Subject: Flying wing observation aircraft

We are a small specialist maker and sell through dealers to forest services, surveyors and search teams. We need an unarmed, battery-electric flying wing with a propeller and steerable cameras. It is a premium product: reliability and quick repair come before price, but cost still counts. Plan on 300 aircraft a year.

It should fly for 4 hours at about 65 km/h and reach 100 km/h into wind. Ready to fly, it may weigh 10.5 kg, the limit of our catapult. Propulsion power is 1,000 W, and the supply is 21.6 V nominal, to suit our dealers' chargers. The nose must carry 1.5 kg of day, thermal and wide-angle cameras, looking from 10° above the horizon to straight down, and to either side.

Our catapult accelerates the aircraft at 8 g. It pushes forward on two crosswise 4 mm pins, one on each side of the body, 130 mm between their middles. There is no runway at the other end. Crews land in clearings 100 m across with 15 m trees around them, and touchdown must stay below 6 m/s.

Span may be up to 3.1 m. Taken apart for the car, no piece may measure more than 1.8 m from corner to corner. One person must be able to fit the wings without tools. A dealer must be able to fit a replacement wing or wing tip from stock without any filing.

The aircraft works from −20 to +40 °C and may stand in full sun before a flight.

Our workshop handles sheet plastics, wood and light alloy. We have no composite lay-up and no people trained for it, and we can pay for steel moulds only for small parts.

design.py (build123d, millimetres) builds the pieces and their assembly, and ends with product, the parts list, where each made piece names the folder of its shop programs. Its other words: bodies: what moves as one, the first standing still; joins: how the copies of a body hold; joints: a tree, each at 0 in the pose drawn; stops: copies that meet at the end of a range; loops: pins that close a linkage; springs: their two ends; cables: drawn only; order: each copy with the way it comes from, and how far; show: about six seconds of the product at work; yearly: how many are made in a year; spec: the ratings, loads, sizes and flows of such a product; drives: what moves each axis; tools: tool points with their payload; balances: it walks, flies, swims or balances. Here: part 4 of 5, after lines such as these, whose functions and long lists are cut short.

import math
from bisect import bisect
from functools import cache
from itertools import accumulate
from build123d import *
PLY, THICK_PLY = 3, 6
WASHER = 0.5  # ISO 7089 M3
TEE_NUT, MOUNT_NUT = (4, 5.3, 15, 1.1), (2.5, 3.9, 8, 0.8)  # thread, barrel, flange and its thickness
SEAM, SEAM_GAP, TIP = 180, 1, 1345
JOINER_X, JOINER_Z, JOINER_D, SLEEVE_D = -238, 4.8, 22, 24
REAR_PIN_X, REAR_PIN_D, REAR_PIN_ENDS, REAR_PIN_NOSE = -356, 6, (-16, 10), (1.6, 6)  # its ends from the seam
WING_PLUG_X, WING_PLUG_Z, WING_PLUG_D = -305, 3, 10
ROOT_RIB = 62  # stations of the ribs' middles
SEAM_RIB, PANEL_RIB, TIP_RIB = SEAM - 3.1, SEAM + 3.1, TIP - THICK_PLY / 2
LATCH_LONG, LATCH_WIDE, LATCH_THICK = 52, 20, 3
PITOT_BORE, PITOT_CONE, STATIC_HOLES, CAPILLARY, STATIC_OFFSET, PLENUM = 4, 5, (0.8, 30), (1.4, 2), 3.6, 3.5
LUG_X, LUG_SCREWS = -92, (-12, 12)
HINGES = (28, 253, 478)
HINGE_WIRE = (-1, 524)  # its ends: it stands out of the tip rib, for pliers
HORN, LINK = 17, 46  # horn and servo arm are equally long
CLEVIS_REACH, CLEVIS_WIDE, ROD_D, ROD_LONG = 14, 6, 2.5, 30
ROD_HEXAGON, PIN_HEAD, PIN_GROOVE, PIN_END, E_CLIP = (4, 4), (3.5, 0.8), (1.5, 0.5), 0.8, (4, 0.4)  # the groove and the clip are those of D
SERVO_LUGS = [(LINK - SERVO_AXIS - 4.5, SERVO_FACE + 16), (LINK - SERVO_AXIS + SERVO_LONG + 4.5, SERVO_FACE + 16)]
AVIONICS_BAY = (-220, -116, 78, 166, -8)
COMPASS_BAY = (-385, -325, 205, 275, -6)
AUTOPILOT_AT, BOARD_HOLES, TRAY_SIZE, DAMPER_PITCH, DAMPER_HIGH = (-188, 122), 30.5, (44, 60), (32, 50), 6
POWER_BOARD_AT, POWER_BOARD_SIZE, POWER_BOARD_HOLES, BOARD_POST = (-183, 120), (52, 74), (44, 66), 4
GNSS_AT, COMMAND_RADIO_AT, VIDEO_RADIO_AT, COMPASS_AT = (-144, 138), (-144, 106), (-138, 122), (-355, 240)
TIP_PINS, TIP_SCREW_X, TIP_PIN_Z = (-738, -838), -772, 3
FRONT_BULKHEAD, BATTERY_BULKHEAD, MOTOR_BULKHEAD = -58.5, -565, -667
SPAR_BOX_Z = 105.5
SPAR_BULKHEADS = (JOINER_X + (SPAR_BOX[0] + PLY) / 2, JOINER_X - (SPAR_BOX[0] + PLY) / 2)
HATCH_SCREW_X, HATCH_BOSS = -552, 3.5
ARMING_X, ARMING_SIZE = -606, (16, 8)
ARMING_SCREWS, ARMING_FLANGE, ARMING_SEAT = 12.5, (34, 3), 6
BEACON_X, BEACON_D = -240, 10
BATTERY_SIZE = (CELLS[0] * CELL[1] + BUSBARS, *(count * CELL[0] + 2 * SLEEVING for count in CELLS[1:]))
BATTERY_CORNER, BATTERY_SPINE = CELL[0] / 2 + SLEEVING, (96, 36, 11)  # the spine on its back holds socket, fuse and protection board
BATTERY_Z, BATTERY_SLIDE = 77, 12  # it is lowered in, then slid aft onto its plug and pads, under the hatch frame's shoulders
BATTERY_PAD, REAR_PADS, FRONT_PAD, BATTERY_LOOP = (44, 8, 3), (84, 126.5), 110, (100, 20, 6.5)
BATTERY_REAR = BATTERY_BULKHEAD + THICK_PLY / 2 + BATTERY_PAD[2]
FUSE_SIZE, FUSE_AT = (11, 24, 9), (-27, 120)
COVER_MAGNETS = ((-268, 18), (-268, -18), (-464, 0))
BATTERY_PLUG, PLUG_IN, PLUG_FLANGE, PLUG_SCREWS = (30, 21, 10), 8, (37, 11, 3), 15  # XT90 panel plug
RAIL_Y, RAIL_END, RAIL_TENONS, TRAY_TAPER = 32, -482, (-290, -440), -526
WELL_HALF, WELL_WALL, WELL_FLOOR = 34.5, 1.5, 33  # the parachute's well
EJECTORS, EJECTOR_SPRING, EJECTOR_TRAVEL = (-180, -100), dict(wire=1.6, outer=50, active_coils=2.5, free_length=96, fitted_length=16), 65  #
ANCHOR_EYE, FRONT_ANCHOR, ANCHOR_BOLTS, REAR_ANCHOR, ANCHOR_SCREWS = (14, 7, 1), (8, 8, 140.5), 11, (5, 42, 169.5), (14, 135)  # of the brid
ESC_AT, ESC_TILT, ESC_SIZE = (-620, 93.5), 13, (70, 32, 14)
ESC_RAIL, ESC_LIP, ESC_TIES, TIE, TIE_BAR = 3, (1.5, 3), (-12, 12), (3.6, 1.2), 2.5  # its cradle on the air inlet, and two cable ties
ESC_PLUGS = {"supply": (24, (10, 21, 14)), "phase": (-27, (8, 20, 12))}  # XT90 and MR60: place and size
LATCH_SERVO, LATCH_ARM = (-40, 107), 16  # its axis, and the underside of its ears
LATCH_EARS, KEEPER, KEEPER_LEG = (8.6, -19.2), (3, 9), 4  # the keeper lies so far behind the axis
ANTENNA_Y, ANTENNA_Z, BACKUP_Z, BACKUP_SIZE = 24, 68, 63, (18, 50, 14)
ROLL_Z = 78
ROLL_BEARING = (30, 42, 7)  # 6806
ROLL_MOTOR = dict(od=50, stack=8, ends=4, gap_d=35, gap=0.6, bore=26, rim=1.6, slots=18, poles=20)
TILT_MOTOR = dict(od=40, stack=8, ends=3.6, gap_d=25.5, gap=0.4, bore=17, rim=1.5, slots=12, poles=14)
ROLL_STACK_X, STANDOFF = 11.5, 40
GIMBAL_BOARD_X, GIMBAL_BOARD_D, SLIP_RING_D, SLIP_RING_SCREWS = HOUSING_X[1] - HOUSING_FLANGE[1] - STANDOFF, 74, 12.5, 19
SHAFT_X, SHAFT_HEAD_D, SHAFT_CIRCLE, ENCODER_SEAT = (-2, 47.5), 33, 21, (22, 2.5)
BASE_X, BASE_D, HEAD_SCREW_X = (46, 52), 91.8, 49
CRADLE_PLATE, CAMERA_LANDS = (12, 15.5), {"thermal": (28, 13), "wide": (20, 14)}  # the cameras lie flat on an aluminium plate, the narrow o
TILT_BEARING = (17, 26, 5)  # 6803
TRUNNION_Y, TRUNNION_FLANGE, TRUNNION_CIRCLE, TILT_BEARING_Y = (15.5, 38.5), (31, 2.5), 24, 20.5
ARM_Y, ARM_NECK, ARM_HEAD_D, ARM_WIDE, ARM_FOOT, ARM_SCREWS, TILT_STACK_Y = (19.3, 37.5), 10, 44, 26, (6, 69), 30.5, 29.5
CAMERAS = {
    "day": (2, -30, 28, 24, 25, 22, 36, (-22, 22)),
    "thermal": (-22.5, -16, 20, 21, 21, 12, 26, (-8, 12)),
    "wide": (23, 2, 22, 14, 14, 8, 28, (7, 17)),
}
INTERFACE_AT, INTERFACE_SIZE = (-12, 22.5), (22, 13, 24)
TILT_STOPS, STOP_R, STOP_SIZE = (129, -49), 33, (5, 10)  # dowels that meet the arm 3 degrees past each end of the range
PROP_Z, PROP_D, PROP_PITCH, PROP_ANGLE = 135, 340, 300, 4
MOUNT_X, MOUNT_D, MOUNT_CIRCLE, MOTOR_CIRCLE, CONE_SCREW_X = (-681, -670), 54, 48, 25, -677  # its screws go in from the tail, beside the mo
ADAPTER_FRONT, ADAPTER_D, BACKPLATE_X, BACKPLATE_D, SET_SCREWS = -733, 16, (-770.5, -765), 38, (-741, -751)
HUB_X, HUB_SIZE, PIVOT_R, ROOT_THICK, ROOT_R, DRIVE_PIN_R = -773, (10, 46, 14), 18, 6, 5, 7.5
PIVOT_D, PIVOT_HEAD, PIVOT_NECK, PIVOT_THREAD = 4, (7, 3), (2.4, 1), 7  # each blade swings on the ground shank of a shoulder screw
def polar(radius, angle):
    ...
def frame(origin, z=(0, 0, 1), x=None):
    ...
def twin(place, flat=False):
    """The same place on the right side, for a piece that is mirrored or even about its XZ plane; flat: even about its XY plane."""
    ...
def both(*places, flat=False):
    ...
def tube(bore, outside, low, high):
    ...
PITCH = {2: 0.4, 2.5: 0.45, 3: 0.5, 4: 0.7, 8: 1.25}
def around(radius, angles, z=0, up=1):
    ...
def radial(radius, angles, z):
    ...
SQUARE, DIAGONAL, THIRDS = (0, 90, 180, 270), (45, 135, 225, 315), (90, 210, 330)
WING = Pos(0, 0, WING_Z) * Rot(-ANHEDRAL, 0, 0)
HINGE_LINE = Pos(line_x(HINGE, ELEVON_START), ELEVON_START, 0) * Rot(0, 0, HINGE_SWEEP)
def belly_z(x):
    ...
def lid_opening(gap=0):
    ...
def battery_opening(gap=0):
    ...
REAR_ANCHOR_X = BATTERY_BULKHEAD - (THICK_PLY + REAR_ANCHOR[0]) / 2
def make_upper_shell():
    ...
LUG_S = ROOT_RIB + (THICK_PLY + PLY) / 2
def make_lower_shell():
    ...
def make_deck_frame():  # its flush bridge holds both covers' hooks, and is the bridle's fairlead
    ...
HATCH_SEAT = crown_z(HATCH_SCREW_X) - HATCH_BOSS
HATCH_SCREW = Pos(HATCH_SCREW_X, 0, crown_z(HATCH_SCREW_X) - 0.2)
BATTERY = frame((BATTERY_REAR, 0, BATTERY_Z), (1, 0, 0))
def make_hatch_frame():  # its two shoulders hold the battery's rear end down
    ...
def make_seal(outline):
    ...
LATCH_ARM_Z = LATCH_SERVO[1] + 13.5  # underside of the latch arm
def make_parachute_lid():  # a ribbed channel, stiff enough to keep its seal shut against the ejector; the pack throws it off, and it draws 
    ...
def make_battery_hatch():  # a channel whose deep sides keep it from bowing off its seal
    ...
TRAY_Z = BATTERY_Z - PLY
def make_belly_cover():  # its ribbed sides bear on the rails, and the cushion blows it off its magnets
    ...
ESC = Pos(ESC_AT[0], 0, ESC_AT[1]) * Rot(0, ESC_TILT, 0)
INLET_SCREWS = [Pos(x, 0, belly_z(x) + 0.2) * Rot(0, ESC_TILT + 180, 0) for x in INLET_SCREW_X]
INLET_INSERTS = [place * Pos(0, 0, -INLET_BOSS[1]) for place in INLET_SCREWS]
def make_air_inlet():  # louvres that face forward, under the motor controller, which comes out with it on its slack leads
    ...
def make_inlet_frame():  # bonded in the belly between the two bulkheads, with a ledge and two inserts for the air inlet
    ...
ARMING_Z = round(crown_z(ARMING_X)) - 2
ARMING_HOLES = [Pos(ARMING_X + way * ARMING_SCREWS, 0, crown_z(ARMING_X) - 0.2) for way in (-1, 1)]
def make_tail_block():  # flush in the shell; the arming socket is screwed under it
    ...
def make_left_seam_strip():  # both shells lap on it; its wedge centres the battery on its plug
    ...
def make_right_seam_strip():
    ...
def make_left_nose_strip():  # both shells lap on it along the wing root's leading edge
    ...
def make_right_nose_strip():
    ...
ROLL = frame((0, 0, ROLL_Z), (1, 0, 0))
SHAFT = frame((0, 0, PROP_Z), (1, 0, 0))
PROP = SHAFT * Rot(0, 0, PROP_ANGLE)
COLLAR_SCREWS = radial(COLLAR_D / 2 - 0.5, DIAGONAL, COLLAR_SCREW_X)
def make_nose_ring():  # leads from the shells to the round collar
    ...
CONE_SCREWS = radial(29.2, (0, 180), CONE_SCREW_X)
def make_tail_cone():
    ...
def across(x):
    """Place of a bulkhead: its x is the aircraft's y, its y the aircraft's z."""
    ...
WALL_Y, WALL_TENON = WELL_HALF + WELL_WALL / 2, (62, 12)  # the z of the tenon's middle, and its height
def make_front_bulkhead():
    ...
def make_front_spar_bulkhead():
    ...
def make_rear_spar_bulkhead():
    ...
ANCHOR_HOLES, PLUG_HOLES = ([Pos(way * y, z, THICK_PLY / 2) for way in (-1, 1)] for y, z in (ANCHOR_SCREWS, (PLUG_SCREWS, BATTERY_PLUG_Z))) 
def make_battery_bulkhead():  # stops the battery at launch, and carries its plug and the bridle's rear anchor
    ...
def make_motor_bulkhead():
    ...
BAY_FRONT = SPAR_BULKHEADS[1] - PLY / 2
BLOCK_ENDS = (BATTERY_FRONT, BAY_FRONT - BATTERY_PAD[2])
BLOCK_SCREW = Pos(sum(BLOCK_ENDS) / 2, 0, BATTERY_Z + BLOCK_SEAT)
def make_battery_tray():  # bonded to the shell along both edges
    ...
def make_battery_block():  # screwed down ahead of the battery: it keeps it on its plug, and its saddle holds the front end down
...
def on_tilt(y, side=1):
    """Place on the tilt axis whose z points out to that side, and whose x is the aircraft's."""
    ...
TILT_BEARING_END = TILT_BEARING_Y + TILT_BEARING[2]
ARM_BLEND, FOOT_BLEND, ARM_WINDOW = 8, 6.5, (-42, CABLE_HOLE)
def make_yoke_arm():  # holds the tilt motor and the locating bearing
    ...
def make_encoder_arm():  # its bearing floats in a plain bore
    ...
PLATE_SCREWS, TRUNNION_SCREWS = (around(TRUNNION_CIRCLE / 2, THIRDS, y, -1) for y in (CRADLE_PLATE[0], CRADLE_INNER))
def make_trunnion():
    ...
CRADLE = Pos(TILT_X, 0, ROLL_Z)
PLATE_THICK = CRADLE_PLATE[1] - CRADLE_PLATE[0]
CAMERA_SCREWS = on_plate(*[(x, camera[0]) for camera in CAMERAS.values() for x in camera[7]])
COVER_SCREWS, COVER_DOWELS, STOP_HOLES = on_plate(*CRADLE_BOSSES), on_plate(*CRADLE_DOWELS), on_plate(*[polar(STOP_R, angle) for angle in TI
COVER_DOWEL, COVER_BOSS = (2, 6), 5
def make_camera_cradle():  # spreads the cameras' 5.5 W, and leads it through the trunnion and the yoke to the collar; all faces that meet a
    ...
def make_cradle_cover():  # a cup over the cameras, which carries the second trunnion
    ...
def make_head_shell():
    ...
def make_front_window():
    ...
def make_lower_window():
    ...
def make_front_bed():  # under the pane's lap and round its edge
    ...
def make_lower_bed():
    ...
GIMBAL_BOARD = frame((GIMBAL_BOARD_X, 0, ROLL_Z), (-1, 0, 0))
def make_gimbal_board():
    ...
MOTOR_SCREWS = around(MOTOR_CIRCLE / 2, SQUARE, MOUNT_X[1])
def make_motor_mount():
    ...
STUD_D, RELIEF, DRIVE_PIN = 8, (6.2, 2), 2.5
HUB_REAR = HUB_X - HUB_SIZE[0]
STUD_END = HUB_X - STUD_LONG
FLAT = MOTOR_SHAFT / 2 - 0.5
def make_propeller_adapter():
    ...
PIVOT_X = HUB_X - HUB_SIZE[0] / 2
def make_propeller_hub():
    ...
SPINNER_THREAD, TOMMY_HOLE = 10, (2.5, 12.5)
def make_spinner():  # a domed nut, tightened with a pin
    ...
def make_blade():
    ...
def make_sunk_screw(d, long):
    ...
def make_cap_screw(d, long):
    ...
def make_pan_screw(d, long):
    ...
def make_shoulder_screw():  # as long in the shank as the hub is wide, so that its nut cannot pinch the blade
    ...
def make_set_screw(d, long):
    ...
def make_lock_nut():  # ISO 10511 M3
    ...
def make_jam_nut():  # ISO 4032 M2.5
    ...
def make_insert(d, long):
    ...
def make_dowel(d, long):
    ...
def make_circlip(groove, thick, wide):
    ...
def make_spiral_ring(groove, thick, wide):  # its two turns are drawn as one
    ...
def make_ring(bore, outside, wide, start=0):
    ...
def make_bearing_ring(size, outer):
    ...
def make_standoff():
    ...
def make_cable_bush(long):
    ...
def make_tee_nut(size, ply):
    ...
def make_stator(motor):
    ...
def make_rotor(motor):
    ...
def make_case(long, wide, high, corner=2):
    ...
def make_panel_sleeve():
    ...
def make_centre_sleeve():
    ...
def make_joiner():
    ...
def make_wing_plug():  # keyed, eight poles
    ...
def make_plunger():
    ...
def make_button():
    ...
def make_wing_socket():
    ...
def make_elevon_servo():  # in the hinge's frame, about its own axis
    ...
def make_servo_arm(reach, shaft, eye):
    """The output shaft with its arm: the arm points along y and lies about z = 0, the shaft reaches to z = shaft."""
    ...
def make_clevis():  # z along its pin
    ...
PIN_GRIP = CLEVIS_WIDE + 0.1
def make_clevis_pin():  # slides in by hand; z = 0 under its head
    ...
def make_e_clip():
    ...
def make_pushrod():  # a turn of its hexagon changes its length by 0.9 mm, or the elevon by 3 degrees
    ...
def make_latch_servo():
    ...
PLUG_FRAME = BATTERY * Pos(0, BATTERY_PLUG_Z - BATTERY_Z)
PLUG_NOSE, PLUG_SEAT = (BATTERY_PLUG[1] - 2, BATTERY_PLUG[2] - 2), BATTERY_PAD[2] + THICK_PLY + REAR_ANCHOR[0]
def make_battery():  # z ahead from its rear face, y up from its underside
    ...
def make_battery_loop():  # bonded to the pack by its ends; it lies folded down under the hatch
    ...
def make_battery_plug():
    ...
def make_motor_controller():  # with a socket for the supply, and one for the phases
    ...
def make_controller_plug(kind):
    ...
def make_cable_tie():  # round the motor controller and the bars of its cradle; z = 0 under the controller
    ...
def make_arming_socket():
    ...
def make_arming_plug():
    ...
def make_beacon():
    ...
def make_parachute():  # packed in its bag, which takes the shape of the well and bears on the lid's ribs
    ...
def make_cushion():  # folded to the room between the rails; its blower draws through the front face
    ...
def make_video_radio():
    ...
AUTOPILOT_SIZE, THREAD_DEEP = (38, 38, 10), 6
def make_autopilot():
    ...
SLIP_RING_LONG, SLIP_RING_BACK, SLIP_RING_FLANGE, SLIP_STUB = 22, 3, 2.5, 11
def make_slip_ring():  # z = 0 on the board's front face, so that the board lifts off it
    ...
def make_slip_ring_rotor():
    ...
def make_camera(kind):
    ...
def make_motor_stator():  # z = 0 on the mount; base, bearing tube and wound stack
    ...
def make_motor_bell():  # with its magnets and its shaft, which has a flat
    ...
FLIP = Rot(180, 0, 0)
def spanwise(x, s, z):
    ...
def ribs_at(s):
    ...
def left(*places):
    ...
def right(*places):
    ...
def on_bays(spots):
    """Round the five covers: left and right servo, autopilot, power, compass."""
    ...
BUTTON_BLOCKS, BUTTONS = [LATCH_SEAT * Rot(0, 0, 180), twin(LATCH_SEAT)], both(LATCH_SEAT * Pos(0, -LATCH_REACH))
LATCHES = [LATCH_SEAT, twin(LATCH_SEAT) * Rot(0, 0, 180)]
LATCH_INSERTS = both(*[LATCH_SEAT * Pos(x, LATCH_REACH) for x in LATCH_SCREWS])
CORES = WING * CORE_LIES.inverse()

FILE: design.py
UPPER_SKIN, LOWER_SKIN = (WING * Rot(0, 0, SKIN_TURN[side]) for side in (1, -1))
ELEVON = WING * HINGE_LINE * ELEVON_LIES
SERVO = WING * HINGE_LINE * Pos(LINK, HINGES[0])
HORN_TIP, ARM_TIP = on_hinge(HINGES[0], 0, HORN), on_hinge(HINGES[0], LINK, HORN)
ROD_ENDS = [both(end, flat=True) for end in (HORN_TIP, ARM_TIP * Rot(0, 0, 180))]
CLEVIS_PINS = both(*[tip * Pos(0, 0, CLEVIS_WIDE / 2) for tip in (HORN_TIP, ARM_TIP)])
AUTOPILOT_TRAY = WING * Pos(*AUTOPILOT_AT, AVIONICS_BAY[4] + DAMPER_HIGH + TRAY_THICK / 2)
POWER_BOARD = twin(WING * Pos(*POWER_BOARD_AT, POWER_BOARD_Z))
POWER_SCREWS = right(*[Pos(x, y, POWER_BOARD_Z) for x, y in grid(POWER_BOARD_AT, POWER_BOARD_HOLES)])
AIRSPEED_AT = (-152, SEAM_RIB - THICK_PLY / 2, 4)
LUG_NUTS = both(*[spanwise(LUG_X + x, ROOT_RIB - THICK_PLY / 2, LUG_Z) * FLIP for x in LUG_SCREWS])
MOUNT_NUTS, MOUNT_SCREWS = ([SHAFT * place for place in around(MOUNT_CIRCLE / 2, DIAGONAL, x, up)] for x, up in ((MOTOR_BULKHEAD + THICK_PLY / 2, 1), (MOUNT_X[0], -1)))
FUSE = frame((BATTERY_BULKHEAD - THICK_PLY / 2, *FUSE_AT), (-1, 0, 0))
ESC_SOCKETS = {kind: ESC * Pos(x, 0, ESC_SIZE[2]) for kind, (x, _) in ESC_PLUGS.items()}
BULKHEAD_FACE = FRONT_BULKHEAD + PLY / 2
FRONT_EYE = frame((JOINER_X, 0, SPAR_BOX_TOP), (0, -1, 0))
ARM_SCREW_PLACES = [ROLL * place * Pos(0, 0, ARM_FOOT[0]) for place in ARM_THREADS]
INTERFACE = CRADLE * frame((INTERFACE_AT[0], CRADLE_PLATE[0], INTERFACE_AT[1]), (0, -1, 0))
READER_R = 15
ARMS = [on_tilt(0, side) for side in (1, -1)]
MOTOR = SHAFT * Pos(0, 0, MOUNT_X[0])
BLADES = [PROP * Rot(0, 0, turn) * Pos(PIVOT_R, 0, PIVOT_X) for turn in (0, 180)]
CAMERA_SCREW_LONG = {"day": 8, "thermal": 10, "wide": 12}

if __name__ == "__main__":
    washer = tube(3.2, 7, 0, WASHER)
    sunk_3x8, sunk_25x6, lock_nut = make_sunk_screw(3, 8), make_sunk_screw(2.5, 6), make_lock_nut()
    insert_3, insert_25 = make_insert(3, 4), make_insert(2.5, 4)
    assembly = Compound(children=[
        Location() * make_lower_shell(),  # Lower shell-1
        Location() * make_upper_shell(),  # Upper shell-1
        Location() * make_left_seam_strip(),  # Left seam strip-1
        Location() * make_right_seam_strip(),  # Right seam strip-1
        WING * make_left_nose_strip(),  # Left nose strip-1
        twin(WING) * make_right_nose_strip(),  # Right nose strip-1
        Location() * make_deck_frame(),  # Deck frame-1
        Location() * make_hatch_frame(),  # Hatch frame-1
        Location() * make_nose_ring(),  # Nose ring-1
        Location() * make_tail_cone(),  # Tail cone-1
        across(FRONT_BULKHEAD) * make_front_bulkhead(),  # Front bulkhead-1
        across(SPAR_BULKHEADS[0]) * make_front_spar_bulkhead(),  # Front spar bulkhead-1
        across(SPAR_BULKHEADS[1]) * make_rear_spar_bulkhead(),  # Rear spar bulkhead-1
        across(BATTERY_BULKHEAD) * make_battery_bulkhead(),  # Battery bulkhead-1
        across(MOTOR_BULKHEAD) * make_motor_bulkhead(),  # Motor bulkhead-1
        Pos(0, 0, TRAY_Z + PLY / 2) * make_battery_tray(),  # Battery tray-1
        *[frame((0, way * RAIL_Y, 0), (0, -1, 0)) * make_tray_rail() for way in (1, -1)],  # Tray rail
        Pos(JOINER_X, 0, SPAR_BOX_Z) * make_spar_box(),  # Spar box-1
        *[place * make_centre_sleeve() for place in both(spanwise(JOINER_X, 0, JOINER_Z))],  # Centre sleeve
        *[place * make_root_rib() for place in ribs_at(ROOT_RIB)],  # Root rib
        *[place * make_seam_rib() for place in ribs_at(SEAM_RIB)],  # Seam rib
        *[place * Pos(LUG_X, 0) * make_catapult_lug() for place in ribs_at(LUG_S)],  # Catapult lug
        *[place * make_cap_screw(3, 16) for place in both(*[spanwise(LUG_X + x, LUG_S + PLY / 2, LUG_Z) for x in LUG_SCREWS])],  # Lug screw
        *[place * washer for place in LUG_NUTS],  # Lug washer
        *[place * Pos(0, 0, WASHER) * lock_nut for place in LUG_NUTS],  # Lug nut
        *[place * make_wing_socket() for place in both(spanwise(WING_PLUG_X, SEAM, WING_PLUG_Z))],  # Wing socket
        *[place * make_latch_block() for place in LATCHES],  # Latch block
        *[place * make_button_block() for place in BUTTON_BLOCKS],  # Button block
        *[place * make_plunger() for place in BUTTONS],  # Plunger
        *[place * make_button() for place in BUTTONS],  # Button
        *[place * insert_3 for place in LATCH_INSERTS],  # Latch insert
        *[place * make_wing_latch() for place in LATCHES],  # Wing latch
        *[place * Pos(0, 0, LATCH_THICK) * sunk_3x8 for place in LATCH_INSERTS],  # Latch screw
        Location() * make_pitot_holder(),  # Pitot holder-1
        PITOT * make_pitot_tube(),  # Pitot tube-1
        PITOT * make_pitot_nose(),  # Pitot nose-1
        PITOT_PORTS[0] * tube(*CAPILLARY, 0, CORE_END - PITOT_BACK + HOSE_SEAT),  # Capillary-1
        PITOT_PORTS[1] * tube(*CAPILLARY, 0, HOSE_SEAT + PLENUM),  # Static port-1
        twin(spanwise(*AIRSPEED_AT)) * FLIP * make_case(20, 12, 8),  # Airspeed sensor-1
        # covers, and what they carry
        WING * make_left_hatch_frame(),  # Left hatch frame-1
        twin(WING) * make_right_hatch_frame(),  # Right hatch frame-1
        WING * make_autopilot_hatch(),  # Autopilot hatch-1
        twin(WING) * make_power_hatch(),  # Power hatch-1
        WING * make_left_servo_frame(),  # Left servo frame-1
        twin(WING) * make_right_servo_frame(),  # Right servo frame-1
        WING * make_left_servo_cover(),  # Left servo cover-1
        twin(WING) * make_right_servo_cover(),  # Right servo cover-1
        twin(WING) * make_compass_frame(),  # Compass frame-1
        twin(WING) * make_compass_cover(),  # Compass cover-1
        *[place * insert_25 for place in on_bays(bay_inserts)],  # Cover insert
        *[place * make_sunk_screw(2.5, 8) for place in on_bays(bay_screws)[:8]],  # Servo cover screw
        *[place * make_sunk_screw(2.5, 10) for place in on_bays(bay_screws)[8:]],  # Cover screw
        *[WING * Pos(x, y, AVIONICS_BAY[4]) * tube(0, 8, 0, DAMPER_HIGH) for x, y in grid(AUTOPILOT_AT, DAMPER_PITCH)],  # Damper
        AUTOPILOT_TRAY * make_autopilot_tray(),  # Autopilot tray-1
        AUTOPILOT_TRAY * Pos(0, 0, TRAY_THICK / 2) * make_autopilot(),  # Autopilot-1
        *[AUTOPILOT_TRAY * Pos(x, y, -TRAY_THICK / 2) * FLIP * make_pan_screw(3, 5) for x, y in grid((0, 0), (BOARD_HOLES, BOARD_HOLES))],  # Autopilot screw
        WING * Pos(*GNSS_AT, AVIONICS_BAY[4]) * make_case(28, 28, 10),  # Satellite receiver-1
        WING * Pos(*COMMAND_RADIO_AT, AVIONICS_BAY[4]) * make_case(30, 24, 8),  # Command radio-1
        POWER_BOARD * make_power_board(),  # Power board-1
        *[place * insert_25 for place in POWER_SCREWS],  # Board insert
        *[place * Pos(0, 0, BOARD_THICK) * make_pan_screw(2.5, 5) for place in POWER_SCREWS],  # Power board screw
        twin(WING * Pos(*VIDEO_RADIO_AT, AVIONICS_BAY[4])) * make_video_radio(),  # Video radio-1
        twin(WING * Pos(*COMPASS_AT, COMPASS_BAY[4])) * make_case(20, 20, 5),  # Compass-1
        *[frame((BULKHEAD_FACE, way * ANTENNA_Y, ANTENNA_Z), (1, 0, 0)) * make_case(12, 44, 2) for way in (1, -1)],  # Antenna
        frame((BULKHEAD_FACE, 0, BACKUP_Z), (1, 0, 0)) * make_case(*BACKUP_SIZE),  # Backup cell-1
        Pos(BEACON_X, 0, belly_z(BEACON_X)) * make_beacon(),  # Beacon-1
        # battery
        BATTERY * make_battery(),  # Battery-1
        Pos(BATTERY_REAR + BATTERY_SPINE[0] + BATTERY_LOOP[0] / 2 + 1, 0, BATTERY_Z + BATTERY_SIZE[2]) * make_battery_loop(),  # Battery loop-1
        *[frame((x, 0, z), (-1, 0, 0)) * make_case(*BATTERY_PAD) for x, z in (*((BATTERY_REAR, z) for z in REAR_PADS), (BAY_FRONT, FRONT_PAD))],  # Battery pad
        Location() * make_battery_block(),  # Battery block-1
        BLOCK_SCREW * make_cap_screw(4, 16),  # Block screw-1
        Pos(sum(BLOCK_ENDS) / 2, 0, TRAY_Z) * FLIP * make_tee_nut(TEE_NUT, PLY),  # Tray nut-1
        PLUG_FRAME * make_battery_plug(),  # Battery plug-1
        *[across(BATTERY_BULKHEAD) * place * make_sunk_screw(3, 16) for place in PLUG_HOLES],  # Plug screw
        FUSE * make_case(*FUSE_SIZE),  # Fuse holder-1
        Location() * make_battery_hatch(),  # Battery hatch-1
        Location() * make_seal(battery_opening),  # Hatch seal-1
        Pos(HATCH_SCREW_X, 0, HATCH_SEAT) * insert_3,  # Hatch insert-1
        HATCH_SCREW * sunk_3x8,  # Hatch screw-1
        Location() * make_tail_block(),  # Tail block-1
        Pos(ARMING_X, 0, ARMING_Z) * make_arming_socket(),  # Arming socket-1
        *[place * make_sunk_screw(2.5, 12) for place in ARMING_HOLES],  # Socket screw
        Pos(ARMING_X, 0, ARMING_Z) * make_arming_plug(),  # Arming plug-1
        Location() * make_inlet_frame(),  # Inlet frame-1
        *[place * insert_25 for place in INLET_INSERTS],  # Inlet insert
        *[place * make_sunk_screw(2.5, 8) for place in INLET_SCREWS],  # Inlet screw
        Location() * make_air_inlet(),  # Air inlet-1
        ESC * make_motor_controller(),  # Motor controller-1
        *[ESC * Pos(x, 0) * make_cable_tie() for x in ESC_TIES],  # Cable tie
        ESC_SOCKETS["supply"] * make_controller_plug("supply"),  # Supply plug-1
        ESC_SOCKETS["phase"] * make_controller_plug("phase"),  # Phase plug-1
        # recovery
        Location() * make_parachute(),  # Parachute-1
        Location() * make_parachute_lid(),  # Parachute lid-1
        Location() * make_seal(lid_opening),  # Lid seal-1
        *[frame((0, way * WALL_Y, 0), (0, -1, 0)) * make_well_wall() for way in (1, -1)],  # Well wall
        Location() * make_ejector_base(),  # Ejector base-1
        Location() * make_ejector_plate(),  # Ejector plate-1
        *[Pos(x, 0, WELL_FLOOR) * make_ejector_spring() for x in EJECTORS],  # Ejector spring
        FRONT_EYE * make_front_anchor(),  # Front anchor-1
        *[FRONT_EYE * place * make_cap_screw(4, 16) for place in anchor_bolt_places()],  # Front anchor screw
        across(REAR_ANCHOR_X) * make_rear_anchor(),  # Rear anchor-1
        *[across(BATTERY_BULKHEAD) * place * make_sunk_screw(3, 16) for place in ANCHOR_HOLES],  # Rear anchor screw
        *[across(BATTERY_BULKHEAD) * place * Pos(0, 0, -THICK_PLY - REAR_ANCHOR[0]) * FLIP * lock_nut for place in ANCHOR_HOLES],  # Anchor nut
        LATCH_AXIS * make_latch_servo_bracket(),  # Latch servo bracket-1
        LATCH_AXIS * make_latch_servo(),  # Latch servo-1
        LATCH_AXIS * Pos(0, 0, LATCH_ARM_Z - LATCH_SERVO[1] + 1) * make_servo_arm(LATCH_ARM - 2.2, -7.4, False),  # Latch arm-1
        *[LATCH_AXIS * Pos(x, 0, 2.5) * make_pan_screw(2.2, 9.5) for x in LATCH_EARS],  # Latch servo screw
        Location() * make_cushion(),  # Cushion-1
        Location() * make_belly_cover(),  # Belly cover-1
        *[Pos(x, y, z) * tube(0, 6, 0, 3) for z in (TRAY_Z, TRAY_Z - 3) for x, y in COVER_MAGNETS],  # Magnet
        # outer panels
        LOWER_SKIN * make_left_lower_skin(),  # Left lower skin-1
        UPPER_SKIN * make_left_upper_skin(),  # Left upper skin-1
        twin(LOWER_SKIN) * make_right_lower_skin(),  # Right lower skin-1
        twin(UPPER_SKIN) * make_right_upper_skin(),  # Right upper skin-1
        *[place * make_panel_root_rib() for place in ribs_at(PANEL_RIB)],  # Panel root rib
        WING * make_left_joiner_block(),  # Left joiner block-1
        twin(WING) * make_right_joiner_block(),  # Right joiner block-1
        CORES * make_left_nose_core(),  # Left nose core-1
        twin(CORES) * make_right_nose_core(),  # Right nose core-1
        CORES * make_left_rear_core(),  # Left rear core-1
        twin(CORES) * make_right_rear_core(),  # Right rear core-1
        CORES * make_left_tail_core(),  # Left tail core-1
        twin(CORES) * make_right_tail_core(),  # Right tail core-1
        *[place * make_tip_rib() for place in ribs_at(TIP_RIB)],  # Tip rib
        *[place * make_inner_tail_rib() for place in ribs_at(TAIL_RIBS[0])],  # Inner tail rib
        *[place * make_outer_tail_rib() for place in ribs_at(TAIL_RIBS[1])],  # Outer tail rib
        *[place * make_main_web() for place in both(MAIN_WEB, flat=True)],  # Main web
        *[place * make_spar_cap() for place in both(*left(cap_place(-1), cap_place(1)), flat=True)],  # Spar cap
        *[place * make_rear_spar() for place in both(REAR_WEB, flat=True)],  # Rear spar
        *[place * make_panel_sleeve() for place in both(spanwise(JOINER_X, 0, JOINER_Z))],  # Panel sleeve
        *[place * make_joiner() for place in both(spanwise(JOINER_X, 0, JOINER_Z))],  # Joiner
        *[place * make_rear_pin() for place in both(spanwise(REAR_PIN_X, SEAM, 1))],  # Rear pin
        *[place * make_wing_plug() for place in both(spanwise(WING_PLUG_X, SEAM, WING_PLUG_Z))],  # Wing plug
        # elevons
        ELEVON * make_left_elevon(),  # Left elevon-1
        twin(ELEVON) * make_right_elevon(),  # Right elevon-1
        *[place * make_horn() for place in both(on_hinge(HINGES[0]), flat=True)],  # Horn
        *[place * make_knuckle() for place in both(*map(on_hinge, HINGES[1:]), flat=True)],  # Knuckle
        *[place * make_hinge_eye() for place in both(*map(on_hinge, HINGES), flat=True)],  # Hinge eye
        *[place * make_hinge_wire() for place in both(on_hinge(HINGE_WIRE[1]))],  # Hinge wire
        *[place * make_elevon_servo() for place in both(SERVO, flat=True)],  # Elevon servo
        *[place * make_servo_arm(HORN, -9.9, True) for place in (on_hinge(HINGES[0], LINK), twin(on_hinge(HINGES[0], LINK), True) * Rot(0, 180, 0))],  # Servo arm
        *[place * make_pan_screw(2.2, 6.5) for place in both(*[WING * HINGE_LINE * Pos(x, y, 1) for x, y in SERVO_LUGS])],  # Servo screw
        *[place * make_clevis() for place in ROD_ENDS[0]],  # Clevis
        *[place * make_clevis() for place in ROD_ENDS[1]],  # Left-hand clevis
        *[place * make_clevis_pin() for place in CLEVIS_PINS],  # Clevis pin
        *[place * Pos(0, 0, -PIN_GRIP - PIN_GROOVE[1]) * make_e_clip() for place in CLEVIS_PINS],  # Pin clip
        *[place * frame((LINK / 2, 0, 0), (1, 0, 0)) * make_pushrod() for place in ROD_ENDS[0]],  # Pushrod
        *[place * frame((CLEVIS_REACH, 0, 0), (1, 0, 0)) * make_jam_nut() for place in ROD_ENDS[0]],  # Jam nut
        *[place * frame((CLEVIS_REACH, 0, 0), (1, 0, 0)) * make_jam_nut() for place in ROD_ENDS[1]],  # Left-hand nut
        # winglets
        WING * make_left_elbow(),  # Left elbow-1
        twin(WING) * make_right_elbow(),  # Right elbow-1
        *[place * make_winglet_skin_a() for place in both(WINGLET, flat=True)],  # Winglet skin A
        *[place * make_winglet_skin_b() for place in both(WINGLET, flat=True)],  # Winglet skin B
        *[place * make_winglet_spar() for place in both(WINGLET * WINGLET_WEB, flat=True)],  # Winglet spar
        *[place * make_winglet_core() for place in both(WINGLET, flat=True)],  # Winglet core
        *[place * make_winglet_cap() for place in both(WINGLET, flat=True)],  # Winglet cap
        *[place * make_dowel(4, 14) for place in both(*[spanwise(x, TIP - 5, TIP_PIN_Z) for x in TIP_PINS])],  # Tip pin
        *[place * FLIP * make_tee_nut(TEE_NUT, THICK_PLY) for place in both(spanwise(TIP_SCREW_X, TIP - THICK_PLY, TIP_PIN_Z))],  # Tee nut
        *[place * make_cap_screw(4, 16) for place in both(spanwise(TIP_SCREW_X, TIP + TIP_SEAT, TIP_PIN_Z))],  # Tip screw
        # camera head: roll joint
        ROLL * make_collar(),  # Collar-1
        *[ROLL * place * make_sunk_screw(3, 6) for place in COLLAR_SCREWS],  # Collar screw
        ROLL * make_roll_housing(),  # Roll housing-1
        *[ROLL * place * sunk_3x8 for place in HOUSING_SCREWS],  # Housing screw
        *[ROLL * Pos(0, 0, x) * make_bearing_ring(ROLL_BEARING, True) for x in ROLL_BEARINGS],  # Roll bearing outer
        *[ROLL * Pos(0, 0, x) * make_bearing_ring(ROLL_BEARING, False) for x in ROLL_BEARINGS],  # Roll bearing inner
        ROLL * make_roll_shaft(),  # Roll shaft-1
        ROLL * Pos(0, 0, ROLL_BEARINGS[1] - ROLL_CLIP[1]) * make_spiral_ring(*ROLL_CLIP),  # Roll circlip-1
        ROLL * Pos(0, 0, ROLL_STACK_X) * make_stator(ROLL_MOTOR),  # Roll stator-1
        ROLL * Pos(0, 0, ROLL_STACK_X) * make_rotor(ROLL_MOTOR),  # Roll rotor-1
        ROLL * Pos(0, 0, ENCODER_SEAT[1]) * make_ring(ENCODER_SEAT[0], 34, 4, -4),  # Roll encoder ring-1

        GIMBAL_BOARD * Pos(0, READER_R) * FLIP * make_case(12, 6, 4, 0.5),  # Roll encoder reader-1
        *[ROLL * place * make_standoff() for place in STANDOFFS],  # Standoff
        GIMBAL_BOARD * make_gimbal_board(),  # Gimbal board-1
        *[ROLL * place * Pos(0, 0, STANDOFF + BOARD_THICK) * make_pan_screw(3, 6) for place in STANDOFFS],  # Gimbal board screw
        GIMBAL_BOARD * make_slip_ring(),  # Slip ring-1
        GIMBAL_BOARD * make_slip_ring_rotor(),  # Slip ring rotor-1
        *[GIMBAL_BOARD * place * make_pan_screw(2, 4) for place in around(SLIP_RING_SCREWS / 2, (0, 180), BOARD_THICK)],  # Slip ring screw
        # camera head: yoke and tilt joint
        ROLL * make_yoke_base(),  # Yoke base-1
        *[ROLL * place * make_sunk_screw(3, 10) for place in BASE_SCREWS],  # Base screw
        ROLL * Pos(0, 0, BASE_X[1]) * make_cable_bush(4.4),  # Cable bush-1
        ARMS[0] * make_yoke_arm(),  # Yoke arm-1
        ARMS[1] * make_encoder_arm(),  # Encoder arm-1
        *[place * Pos(ARM_WINDOW[0], 0, ARM_Y[0] + ARM_NECK) * make_cable_bush(ARM_NECK) for place in ARMS],  # Arm bush
        *[place * make_cap_screw(3, 12) for place in ARM_SCREW_PLACES],  # Arm screw
        *[ROLL * Pos(way * ARM_FOOT_Y, 0, BASE_X[1] - 4) * make_dowel(ARM_DOWEL, 8) for way in (1, -1)],  # Arm dowel
        *[place * Pos(0, 0, TILT_BEARING_Y) * make_bearing_ring(TILT_BEARING, True) for place in ARMS],  # Tilt bearing outer
        *[place * Pos(0, 0, TILT_BEARING_Y) * make_bearing_ring(TILT_BEARING, False) for place in ARMS],  # Tilt bearing inner
        *[place * make_trunnion() for place in ARMS],  # Trunnion
        *[ARMS[0] * place * sunk_25x6 for place in PLATE_SCREWS],  # Plate screw
        *[ARMS[1] * place * make_sunk_screw(2.5, 5) for place in TRUNNION_SCREWS],  # Trunnion screw
        *[place * Pos(0, 0, TILT_BEARING_END) * make_circlip(*TILT_CLIP) for place in ARMS],  # Tilt circlip
        on_tilt(TILT_STACK_Y) * make_stator(TILT_MOTOR),  # Tilt stator-1
        on_tilt(TILT_STACK_Y) * make_rotor(TILT_MOTOR),  # Tilt rotor-1
        on_tilt(TILT_STACK_Y, -1) * make_ring(TILT_BEARING[0], 25, 4),  # Tilt encoder ring-1
        on_tilt(TILT_STACK_Y, -1) * make_ring(26.4, TILT_MOTOR["od"], 4),  # Tilt encoder reader-1
        CRADLE * make_camera_cradle(),  # Camera cradle-1
        CRADLE * make_cradle_cover(),  # Cradle cover-1
        *[CRADLE * place * Pos(0, 0, -PLATE_THICK) * make_insert(2, 3) for place in COVER_SCREWS],  # Cradle insert
        *[CRADLE * place * make_sunk_screw(2, 6) for place in COVER_SCREWS],  # Cradle screw
        *[CRADLE * place * Pos(0, 0, -PLATE_THICK - COVER_DOWEL[1] / 2) * make_dowel(*COVER_DOWEL) for place in COVER_DOWELS],  # Cradle dowel
        *[CRADLE * place * Pos(0, 0, -PLATE_THICK) * make_dowel(*STOP_SIZE) for place in STOP_HOLES],  # Tilt stop
        INTERFACE * make_case(*INTERFACE_SIZE, 1),  # Camera interface-1
        CRADLE * Pos(0, 0, CAMERAS["day"][0]) * make_camera("day"),  # Day camera-1
        CRADLE * Pos(0, 0, CAMERAS["thermal"][0]) * make_camera("thermal"),  # Thermal camera-1
        CRADLE * Pos(0, 0, CAMERAS["wide"][0]) * make_camera("wide"),  # Wide camera-1
        *[CRADLE * place * make_sunk_screw(2, CAMERA_SCREW_LONG["day"]) for place in CAMERA_SCREWS[:2]],  # Day camera screw
        *[CRADLE * place * make_sunk_screw(2, CAMERA_SCREW_LONG["thermal"]) for place in CAMERA_SCREWS[2:4]],  # Thermal camera screw
        *[CRADLE * place * make_sunk_screw(2, CAMERA_SCREW_LONG["wide"]) for place in CAMERA_SCREWS[4:]],  # Wide camera screw
        Pos(0, 0, ROLL_Z) * make_head_shell(),  # Head shell-1
        Pos(0, 0, ROLL_Z) * make_front_window(),  # Front window-1
        Pos(0, 0, ROLL_Z) * make_lower_window(),  # Lower window-1
        Pos(0, 0, ROLL_Z) * make_front_bed(),  # Front bed-1
        Pos(0, 0, ROLL_Z) * make_lower_bed(),  # Lower bed-1
        *[ROLL * place * sunk_25x6 for place in HEAD_SCREWS],  # Head screw
        # propeller drive
        SHAFT * make_motor_mount(),  # Motor mount-1
        *[place * make_tee_nut(MOUNT_NUT, THICK_PLY) for place in MOUNT_NUTS],  # Mount nut
        *[place * make_cap_screw(2.5, 16) for place in MOUNT_SCREWS],  # Mount screw
        MOTOR * make_motor_stator(),  # Motor stator-1
        MOTOR * Rot(0, 0, PROP_ANGLE) * make_motor_bell(),  # Motor bell-1
        *[SHAFT * place * make_sunk_screw(3, 16) for place in MOTOR_SCREWS],  # Motor screw
        *[SHAFT * place * sunk_25x6 for place in CONE_SCREWS],  # Cone screw
        PROP * make_propeller_adapter(),  # Propeller adapter-1
        *[PROP * radial(FLAT + 5, (270,), x)[0] * make_set_screw(4, 5) for x in SET_SCREWS],  # Set screw
        PROP * Pos(DRIVE_PIN_R, 0, HUB_X - 3) * make_dowel(DRIVE_PIN, 8),  # Drive pin-1
        PROP * Pos(0, 0, HUB_REAR) * make_propeller_hub(),  # Propeller hub-1
        PROP * Pos(0, 0, HUB_REAR) * FLIP * make_spinner(),  # Spinner-1
        *[place * make_blade() for place in BLADES],  # Blade
        *[place * frame((0, HUB_SIZE[2] / 2, 0), (0, 1, 0)) * make_shoulder_screw() for place in BLADES],  # Pivot screw
        *[place * frame((0, -HUB_SIZE[2] / 2, 0), (0, -1, 0)) * washer for place in BLADES],  # Pivot washer
        *[place * frame((0, -HUB_SIZE[2] / 2 - WASHER, 0), (0, -1, 0)) * lock_nut for place in BLADES],  # Pivot nut
    ])

# ---------------------------------------------------------------- the product

GREY, DARK, BARE, BLACK = "#b9bcc0 paint", "#45474a paint", "#d8d8d4 plastic", "black plastic"
SIDES = ((0, "left", 1), (1, "right", -1))


def made(material, finish, *names):
    return {name: {"folder": name.lower().replace(" ", "_"), "material": material, "finish": finish} for name in names}


def standard(size, *names):
    return {name: {"bought": size} for name in names}


def unit(bought, material, finish, grams, **more):
    return {"bought": bought, "material": material, "finish": finish, "grams": grams, **more}


def female(d, start, end):
    return {"male": False, "d": d, "pitch": PITCH[d], "from": list(start), "to": list(end)}


def male(d, start, end):
    return {**female(d, start, end), "male": True}


def tee_nut_unit(size, ply, grams):
    return unit(f"tee nut M{size[0]} for {ply} mm plywood, to bond in, steel", "mild steel", "zinc steel", grams, threads=[female(size[0], (0, 0, size[3]), (0, 0, 0.2 - ply))])


def camera_unit(kind, bought, grams):
    half = CAMERAS[kind][3] / 2
    return unit(bought, "aluminium", "black anodised", grams, threads=[female(2, (x, half, 0), (x, half - THREAD_DEEP, 0)) for x in CAMERAS[kind][7]])


ROLL_UNIT, TILT_UNIT = "frameless gimbal motor 50 x 8, bore 26, 24 V, 0.25 N m at 0.8 A", "frameless gimbal motor 40 x 8, bore 17, 24 V, 0.1 N m at 0.6 A"
ROLL_RINGS, SLIP_UNIT = "thin section bearing 30 x 42 x 7, radial, 2.9 kN", "capsule slip ring 12.5, 12 circuits, 2 A"
WING_SERVO, MICRO_SERVO = "thin wing servo 10 mm, digital, metal gears, 6 V, 1 N m", "micro servo 23 x 12, digital, coreless, steel gears, aluminium case, 5 V (4.8 to 8.4), 0.55 N m and 1.2 A at 5 V"
SPRING_PLUNGER, SEAL_TAPE = "smooth spring plunger 12 x 12, pin 8, stroke 3, 6 to 10 N", "self-adhesive closed-cell EPDM foam seal 1.5 thick"
PACK = "lithium-ion battery 6S6P of 21700 cells of 5.8 Ah, 21.6 V 34.8 Ah, sleeved, with lifting loop, socket, protection board, fuse and thermistor"
GLAZING = "bead of elastic polyurethane glazing adhesive, 45 Shore A"
OUTRUNNER = "brushless outrunner motor 4250, 400 KV, 22 V 1000 W, shaft 6"

PIECES = {
    **made("PC-ABS", GREY, "Lower shell", "Upper shell", "Left lower skin", "Left upper skin", "Right lower skin", "Right upper skin", "Winglet skin A", "Winglet skin B"),
    **made("PA12", GREY, "Nose ring", "Tail cone", "Parachute lid", "Battery hatch", "Belly cover", "Autopilot hatch", "Power hatch", "Left servo cover", "Right servo cover", "Compass cover"),
    **made("PA12", GREY, "Pitot holder", "Horn", "Knuckle", "Left elbow", "Right elbow", "Winglet cap", "Head shell", "Deck frame", "Wing latch", "Tail block"),
    **made("PA12", BARE, "Left hatch frame", "Right hatch frame", "Left servo frame", "Right servo frame", "Compass frame", "Latch block", "Button block", "Latch servo bracket"),
    **made("PA12", BARE, "Hatch frame", "Left seam strip", "Right seam strip", "Left nose strip", "Right nose strip", "Ejector base", "Ejector plate", "Inlet frame", "Battery block"),
    **made("PA12", "black paint", "Air inlet", "Cradle cover"),
    **made("foam", "white foam", "Left nose core", "Right nose core", "Left rear core", "Right rear core", "Left tail core", "Right tail core", "Winglet core"),
    **made("plywood", "plywood", "Front bulkhead", "Front spar bulkhead", "Rear spar bulkhead", "Battery bulkhead", "Motor bulkhead", "Battery tray", "Tray rail", "Root rib", "Seam rib", "Panel root rib"),
    **made("plywood", "plywood", "Tip rib", "Main web", "Left joiner block", "Right joiner block", "Winglet spar"),
    **made("plywood", GREY, "Inner tail rib", "Outer tail rib", "Rear spar", "Left elevon", "Right elevon"),
    **made("phenolic laminate", "#6b5a3a plastic", "Hinge eye", "Autopilot tray", "Well wall"),
    **made("aluminium 6061-T6", "anodised aluminium", "Spar box", "Catapult lug", "Front anchor", "Rear anchor", "Roll housing", "Roll shaft", "Trunnion", "Motor mount"),
    **made("aluminium 6061-T6", "black anodised", "Yoke base", "Yoke arm", "Encoder arm", "Camera cradle", "Propeller adapter", "Propeller hub", "Spinner"),
    **made("aluminium 6061-T6", DARK, "Collar"),
    **made("aluminium 6061-T6", "#d6c45a paint", "Pitot tube", "Pitot nose"),
    **made("PA6-GF30", "#242424 plastic", "Blade"),
    **made("stainless steel 304", "stainless steel", "Ejector spring", "Rear pin", "Hinge wire"),
    **made("FR4", "green", "Power board", "Gimbal board"),
    # Screws in tapped aluminium go in with medium thread lock.
    **standard("ISO10642 M3x16", "Motor screw", "Rear anchor screw", "Plug screw"),
    **standard("ISO4762 M2.5x16", "Mount screw"),
    **standard("ISO4762 M3x12", "Arm screw"),
    **standard("ISO4762 M3x16", "Lug screw"),
    **standard("ISO7089 M3", "Lug washer", "Pivot washer"),
    **standard("ISO4032 M2.5", "Jam nut"),
    **standard("ISO4762 M4x16", "Tip screw", "Front anchor screw", "Block screw"),
    **standard("ISO10511 M3", "Lug nut", "Pivot nut", "Anchor nut"),
    **standard("ISO10642 M2x6", "Cradle screw"),
    **{f"{kind.capitalize()} camera screw": {"bought": f"ISO10642 M2x{long}"} for kind, long in CAMERA_SCREW_LONG.items()},
    **standard("ISO10642 M2.5x5", "Trunnion screw"),
    **standard("ISO10642 M2.5x6", "Head screw", "Cone screw", "Plate screw"),
    **standard("ISO10642 M2.5x8", "Servo cover screw", "Inlet screw"),
    **standard("ISO10642 M2.5x10", "Cover screw"),
    **standard("ISO10642 M2.5x12", "Socket screw"),
    **standard("ISO10642 M3x6", "Collar screw"),
    **standard("ISO10642 M3x8", "Latch screw", "Hatch screw", "Housing screw"),
    **standard("ISO10642 M3x10", "Base screw"),
    **standard("ISO7045 M2x4", "Slip ring screw"),
    **standard("ISO7045 M2.5x5", "Power board screw"),
    **standard("ISO7045 M3x5", "Autopilot screw"),
    **standard("ISO7045 M3x6", "Gimbal board screw"),
    **standard("ISO4026 M4x5", "Set screw"),
    **standard("TAPPING 2.2x6.5", "Servo screw"),
    **standard("TAPPING 2.2x9.5", "Latch servo screw"),
    **standard("INSERT M2x3", "Cradle insert"),
    **standard("INSERT M2.5x4", "Cover insert", "Board insert", "Inlet insert"),
    **standard("INSERT M3x4", "Latch insert", "Hatch insert"),
    **standard("ISO2338 2x6", "Cradle dowel"),
    **standard("ISO2338 2.5x8", "Drive pin"),
    **standard("ISO2338 3x8", "Arm dowel"),
    **standard("ISO2338 4x14", "Tip pin"),
    **standard("ISO2338 5x10", "Tilt stop"),
    **standard("DIN6799 1.5", "Pin clip"),
    **standard("MAGNET 6x3", "Magnet"),
    **standard("BEARING 6803", "Tilt bearing outer", "Tilt bearing inner"),
    "Roll bearing outer": unit(ROLL_RINGS, "bearing steel", "ground steel", 14.8),
    "Roll bearing inner": unit(ROLL_RINGS, "bearing steel", "ground steel", 10.2),
    "Roll circlip": unit("two-turn spiral retaining ring 30 without lugs, wall 2.8, for the groove 28.6 x 1.6 of DIN 471", "spring steel", "blackened steel", 3.3, flexible=True),
    "Tilt circlip": unit("shaft circlip DIN 471 17 x 1, groove 16.2 x 1.1", "spring steel", "blackened steel", 0.8, flexible=True),
    "Standoff": unit("hexagon spacer M3 x 40 with stud, aluminium", "aluminium", "aluminium", 2.8, threads=[female(3, (0, 0, STANDOFF), (0, 0, STANDOFF - 7)), male(3, (0, 0, 0), (0, 0, -6))]),
    "Tee nut": tee_nut_unit(TEE_NUT, THICK_PLY, 2),
    "Tray nut": tee_nut_unit(TEE_NUT, PLY, 1.7),
    "Mount nut": tee_nut_unit(MOUNT_NUT, THICK_PLY, 0.6),
    "Clevis": unit("clevis M2.5, steel", "steel", "nickel", 1.7, threads=[female(2.5, (6, 0, 0), (CLEVIS_REACH, 0, 0))]),
    "Left-hand clevis": unit("clevis M2.5, left-hand thread, steel", "steel", "nickel", 1.7, threads=[female(2.5, (6, 0, 0), (CLEVIS_REACH, 0, 0))]),
    "Left-hand nut": unit("hexagon nut M2.5, left-hand thread, steel", "steel", "nickel", 0.28, threads=[female(2.5, (0, 0, 0), (0, 0, 2))]),
    "Pushrod": unit("turnbuckle link M2.5 x 30, right- and left-hand thread, steel", "steel", "nickel", 1.2, threads=[male(2.5, (0, 0, way * ROD_HEXAGON[1] / 2), (0, 0, way * ROD_LONG / 2)) for way in (-1, 1)]),
    "Clevis pin": unit("headed clevis pin 2 h9, grip 6.1, grooved for a DIN 6799 clip", "stainless steel", "stainless steel", 0.24),
    "Pivot screw": unit("shoulder screw 4 x 14, thread M3 x 7, class 12.9", "alloy steel", "blackened steel", 2.5, threads=[male(3, (0, 0, -HUB_SIZE[2] - PIVOT_NECK[1]), (0, 0, -HUB_SIZE[2] - PIVOT_THREAD))]),
    "Spar cap": unit("pultruded carbon strip 8 x 2", "carbon fibre", "black", 31),
    "Joiner": unit("carbon wing tube 22 x 18 x 355", "carbon fibre", "black", 69),
    "Centre sleeve": unit("wing tube sleeve 24 x 22 x 176, one end closed", "carbon fibre", "black", 20),
    "Panel sleeve": unit("wing tube sleeve 24 x 22 x 182, one end closed", "carbon fibre", "black", 21),
    "Wing plug": unit("keyed round plug 10, 8 poles, 5 A", "PA66", BLACK, 3),
    "Wing socket": unit("keyed round socket 10, 8 poles, 5 A", "PA66", BLACK, 3),
    "Plunger": unit(SPRING_PLUNGER, "stainless steel", "stainless steel", 6),
    "Button": unit(SPRING_PLUNGER, "stainless steel", "stainless steel", 1.5),
    "Capillary": unit("stainless capillary tube 2 x 1.4, 87 long", "stainless steel", "stainless steel", 1.1),
    "Static port": unit("stainless capillary tube 2 x 1.4, 9.5 long", "stainless steel", "stainless steel", 0.12),
    "Hatch seal": unit(SEAL_TAPE, "foam", "black foam", 0.5),
    "Lid seal": unit(SEAL_TAPE, "foam", "black foam", 0.4),
    "Elevon servo": unit(WING_SERVO, "aluminium", "black anodised", 26),
    "Servo arm": unit(WING_SERVO, "aluminium", "aluminium", 2),
    "Latch servo": unit(MICRO_SERVO, "aluminium", "black anodised", 19),
    "Latch arm": unit(MICRO_SERVO, "aluminium", "aluminium", 1.2),
    "Battery": unit(PACK, "lithium-ion cells", "#2c4f8a plastic", 2790),
    "Battery loop": unit(PACK, "nylon webbing", "black fabric", 3, flexible=True),
    "Battery pad": unit("self-adhesive rubber pad 44 x 8 x 3", "rubber", "black rubber", 1.3),
    "Fuse holder": unit("in-line fuse holder with blade fuse 15 A, 32 V, and keyed two-pole plug", "PA66", BLACK, 7),
    "Battery plug": unit("keyed panel plug XT90, 90 A", "PA66", "yellow plastic", 11, threads=[female(3, (x, 0, -PLUG_SEAT), (x, 0, -PLUG_SEAT - PLUG_FLANGE[2])) for x in (-PLUG_SCREWS, PLUG_SCREWS)]),
    "Supply plug": unit("keyed plug XT90, 90 A", "PA66", "yellow plastic", 7),
    "Phase plug": unit("keyed three-pole plug MR60, 60 A", "PA66", "yellow plastic", 5),
    "Cable tie": unit("cable tie 3.6 x 140, heat-stabilised, 180 N", "PA66", BLACK, 0.6, flexible=True),
    "Arming socket": unit("keyed panel socket XT60, 60 A", "PA66", "yellow plastic", 5, threads=[female(2.5, (x, 0, -ARMING_SEAT), (x, 0, -ARMING_SEAT - ARMING_FLANGE[1])) for x in (-ARMING_SCREWS, ARMING_SCREWS)]),
    "Arming plug": unit("arming plug XT60 with bridge and pull tab, 60 A", "PA66", "#8f9296 plastic", 5),
    "Motor controller": unit("brushless speed controller 6S 25 V 80 A, with brake, current telemetry and keyed sockets", "aluminium", "black anodised", 85),
    "Motor stator": unit(OUTRUNNER, "copper on silicon steel", "copper", 135, threads=[female(3, (*polar(MOTOR_CIRCLE / 2, a), 0), (*polar(MOTOR_CIRCLE / 2, a), -THREAD_DEEP)) for a in SQUARE]),
    "Motor bell": unit(OUTRUNNER, "aluminium and steel", "black anodised", 115),
    "Cable bush": unit("rubber cable bush for a hole of 10", "rubber", "black rubber", 0.3),
    "Arm bush": unit("rubber cable bush for a hole of 10, 10 long", "rubber", "black rubber", 0.6),
    "Damper": unit("silicone vibration damper 8 x 6, self-adhesive", "silicone", "blue rubber", 0.4),
    "Autopilot": unit("autopilot with two inertial sensors and barometer, 5 V 2.5 W", "aluminium", "black anodised", 38, threads=[female(3, (x, y, 0), (x, y, THREAD_DEEP)) for x, y in grid((0, 0), (BOARD_HOLES, BOARD_HOLES))]),
    "Satellite receiver": unit("satellite receiver with patch antenna, 5 V 0.5 W", "ABS", BLACK, 20),
    "Command radio": unit("command radio modem, 5 V 3 W", "aluminium", "aluminium", 18),
    "Video radio": unit("digital video radio with finned base, 24 V 8 W", "aluminium", "#b9bcc0 paint", 58),
    "Antenna": unit("printed dipole antenna with coaxial lead", "FR4", BLACK, 4),
    "Compass": unit("three-axis compass module, 5 V 0.1 W", "ABS", BLACK, 4),
    "Airspeed sensor": unit("differential pressure sensor module, 5 V 0.1 W", "ABS", BLACK, 4),
    "Backup cell": unit("lithium backup pack 7.4 V 0.3 Ah, 10 A, with 24 V charger, output switch, protection board and thermistor", "lithium polymer cells", "silver", 22),
    "Beacon": unit("LED beacon 10, 5 V 0.5 W", "PC", "clear", 3),
    "Parachute": unit("packed annular parachute 2.1 m, drag coefficient 2, with bag and bridle, 11 kg at 5 m/s", "nylon fabric", "orange fabric", 290),
    "Cushion": unit("folded landing cushion with blower of 4 kPa, 6 to 26 V 20 W, enable input", "nylon fabric", "grey fabric", 140),
    "Roll stator": unit(ROLL_UNIT, "copper on silicon steel", "copper", 84.5),
    "Roll rotor": unit(ROLL_UNIT, "steel ring with neodymium magnets", "nickel", 32.5),
    "Tilt stator": unit(TILT_UNIT, "copper on silicon steel", "copper", 61),
    "Tilt rotor": unit(TILT_UNIT, "steel ring with neodymium magnets", "nickel", 22.4),
    "Roll encoder ring": unit("magnetic encoder ring 34, bore 22", "steel", "blackened steel", 14),
    "Roll encoder reader": unit("absolute magnetic encoder reader, 5 V, 17 bit", "FR4", BLACK, 1),
    "Tilt encoder ring": unit("magnetic encoder ring 25, bore 17", "steel", "blackened steel", 8),
    "Tilt encoder reader": unit("absolute magnetic encoder reader, ring form 40, 5 V, 17 bit", "FR4", "green", 5),
    "Slip ring": unit(SLIP_UNIT, "aluminium", "black anodised", 9, threads=[female(2, (x, 0, 0), (x, 0, -SLIP_RING_FLANGE)) for x in (-SLIP_RING_SCREWS / 2, SLIP_RING_SCREWS / 2)]),
    "Slip ring rotor": unit(SLIP_UNIT, "PA66", BLACK, 2),
    "Day camera": camera_unit("day", "zoom camera module with inertial sensor, 12 V 3 W", 70),
    "Thermal camera": camera_unit("thermal", "thermal camera core 640 x 512, 5 V 1 W", 32),
    "Wide camera": camera_unit("wide", "wide-angle camera module, 5 V 0.5 W", 8),
    "Camera interface": unit("three-channel camera interface and video switch module, 5 V 1 W", "aluminium", "black anodised", 9),
    # Day and thermal cameras look through both panes as they tilt, so both pass light and heat rays; the dome's weak power is focused out
    "Front window": unit("multispectral dome window R72, 2 thick, 0.4 to 12 um, cut 40 wide", "zinc sulphide", "clear", 27),
    "Lower window": unit("flat multispectral window 66 x 40 x 2, 0.4 to 12 um", "zinc sulphide", "clear", 21.5),
    "Front bed": unit(GLAZING, "polyurethane rubber", "black rubber", 1),
    "Lower bed": unit(GLAZING, "polyurethane rubber", "black rubber", 1.1),
}
for name in ("Latch screw", "Hatch screw", "Servo cover screw", "Cover screw", "Collar screw", "Head screw", "Cone screw", "Tip screw", "Inlet screw", "Socket screw"):
    PIECES[name] |= {"material": "stainless steel A2", "finish": "stainless steel"}
PIECES["Propeller adapter"]["threads"] = [male(STUD_D, (0, 0, STUD_END), (0, 0, HUB_REAR + 1))]
PIECES["Spinner"]["threads"] = [female(STUD_D, (0, 0, 0), (0, 0, SPINNER_THREAD))]


def first(*names):
    return [f"{name}-1" for name in names]


def copies(name, count, start=0):
    return [f"{name}-{start + k + 1}" for k in range(count)]


def share(name, side, each=1):
    """One side's copies."""
    return copies(name, each, side * each)


def own(side, *names):
    return [f"{name}-{side + 1}" for name in names]


def glue(base, *others, how="glue"):
    return [[other, base, how] for other in others]


def spot(place, x=0, y=0, z=0):
    return [round(v, 2) for v in (place * Pos(x, y, z)).position]


def way(place, x=0, y=0, z=0):
    return [round(v, 5) for v in (place * Pos(x, y, z)).position - place.position]


def on_side(vector, sign):
    return [vector[0], sign * vector[1], vector[2]]


def put(names, direction=None, travel=40, **more):
    return {"put": [names] if isinstance(names, str) else names, **({"from": list(direction), "travel": travel} if direction else {}), **more}


def each(names, places, travel=25, z=1):
    """Screws and inserts, each along its own axis."""
    return [put(name, way(place, z=z), travel) for name, place in zip(names, places)]


UP, DOWN, FORE, AFT, LEFT, RIGHT = (0, 0, 1), (0, 0, -1), (1, 0, 0), (-1, 0, 0), (0, 1, 0), (0, -1, 0)
FRAMES = first("Left servo frame", "Right servo frame", "Left hatch frame", "Right hatch frame", "Compass frame")
SHELLS, TILT_ARMS = first("Lower shell", "Upper shell"), first("Yoke arm", "Encoder arm")


def handed(name, *pieces):
    return first(*[f"{name.capitalize()} {piece}" for piece in pieces])


def side_joins(side, name):
    lower, upper, elevon, elbow, wedge, *cores = handed(name, "lower skin", "upper skin", "elevon", "elbow", "joiner block", "nose core", "rear core", "tail core")
    root, web, spar, seam, *fin = own(side, "Panel root rib", "Main web", "Rear spar", "Seam rib", "Winglet skin A", "Winglet skin B")
    inside = [*own(side, "Panel root rib", "Tip rib", "Inner tail rib", "Outer tail rib", "Rear spar"), wedge, *cores]
    caps, block = share("Spar cap", side, 2), own(side, "Latch block")[0]
    return [
        *glue(lower, *inside, FRAMES[side], caps[0]), *glue(upper, *inside, lower, caps[1]),
        *glue(web, *caps, root), *glue(wedge, web, *caps, root, *own(side, "Panel sleeve")), *glue(spar, *share("Hinge eye", side, 3)),
        *glue(root, *own(side, "Panel sleeve", "Rear pin", "Wing plug"), block), *glue(block, *share("Latch insert", side, 2), how="press"),
        *glue(*own(side, "Centre sleeve", "Root rib", "Seam rib"), "Spar box-1"), *glue(seam, *own(side, "Wing socket", "Button block")), *glue(*own(side, "Button block", "Plunger")),
        *[join for shell in SHELLS for join in glue(shell, *own(side, "Root rib", "Seam rib"), *handed(name, "seam strip", "nose strip"))],
        *glue(elevon, *own(side, "Horn"), *share("Knuckle", side, 2)),
        *[[clip, pin, "snap"] for clip, pin in zip(share("Pin clip", side, 2), share("Clevis pin", side, 2))],
        *glue(elbow, *fin, *own(side, "Winglet spar"), *share("Tip pin", side, 2)), *glue(*fin), *glue(*own(side, "Tip rib", "Tee nut")),
        *[join for skin in fin for join in glue(skin, *own(side, "Winglet spar", "Winglet core", "Winglet cap"))],
        *glue(*own(side, "Tray rail"), "Battery tray-1", "Lower shell-1", "Rear spar bulkhead-1"), *glue(*own(side, "Well wall"), *first("Front bulkhead", "Front spar bulkhead")),
    ]


BULKHEADS = first("Front bulkhead", "Front spar bulkhead", "Rear spar bulkhead", "Battery bulkhead", "Motor bulkhead")
# "press": the inserts are melted into the nylon, and the plugs hold by their sprung contacts
# "glue": radios, sensors, antennas, backup cell, fuse holder and cushion lie on adhesive tape, the camera interface on heat-conducting tape, and peel off
# The wings' skins are bonded with a tough two-part polyurethane, all over their cores.
JOINS = [
    *[join for side, name, _ in SIDES for join in side_joins(side, name)],
    *glue("Lower shell-1", *BULKHEADS, *FRAMES[2:4], *first("Upper shell", "Nose ring", "Inlet frame", "Beacon", "Battery tray", "Ejector base")),
    *glue("Upper shell-1", *BULKHEADS[1:], *first("Nose ring", "Tail block", "Deck frame", "Hatch frame")), *glue(*first("Deck frame", "Hatch frame", "Front bulkhead", "Rear spar bulkhead", "Lid seal", "Hatch seal")),
    *glue("Spar box-1", *BULKHEADS[1:3]), *glue("Battery tray-1", *BULKHEADS[2:4], "Cushion-1", "Tray nut-1", *copies("Magnet", 3)),
    *glue("Belly cover-1", *copies("Magnet", 3, 3)), *[[lower, upper, "magnet"] for lower, upper in zip(copies("Magnet", 3, 3), copies("Magnet", 3))],
    *glue("Right lower skin-1", FRAMES[4]), *glue("Compass cover-1", "Compass-1"),
    *[[insert, holder, "press"] for k, holder in enumerate(FRAMES) for insert in share("Cover insert", k, 4)],
    *glue("Seam rib-2", "Pitot holder-1", "Airspeed sensor-1"), *glue(*first("Pitot holder", "Pitot tube", "Capillary", "Static port")), *glue(*first("Pitot nose", "Pitot tube", "Capillary")),
    *glue("Autopilot hatch-1", *copies("Damper", 4), "Satellite receiver-1", "Command radio-1"), *glue("Autopilot tray-1", *copies("Damper", 4)),
    *glue("Power hatch-1", "Video radio-1"), *glue("Power hatch-1", *copies("Board insert", 4), how="press"),
    *glue("Front bulkhead-1", *copies("Antenna", 2), "Latch servo bracket-1", "Backup cell-1"),
    *[[tie, held, "tie"] for tie in copies("Cable tie", 2) for held in first("Motor controller", "Air inlet")], *glue(*first("Motor controller", "Supply plug", "Phase plug"), how="press"),
    *glue("Inlet frame-1", *copies("Inlet insert", 2), how="press"), *glue("Motor bulkhead-1", *copies("Mount nut", 4)),
    ["Arming plug-1", "Arming socket-1", "press"], ["Battery plug-1", "Battery-1", "press"], *glue("Battery-1", "Battery loop-1"),
    ["Hatch insert-1", "Hatch frame-1", "press"], ["Parachute-1", "Ejector plate-1", "rests"],
    *glue("Battery bulkhead-1", *copies("Battery pad", 2), *first("Fuse holder", "Rear anchor", "Hatch frame")), *glue("Rear spar bulkhead-1", "Battery pad-3"),
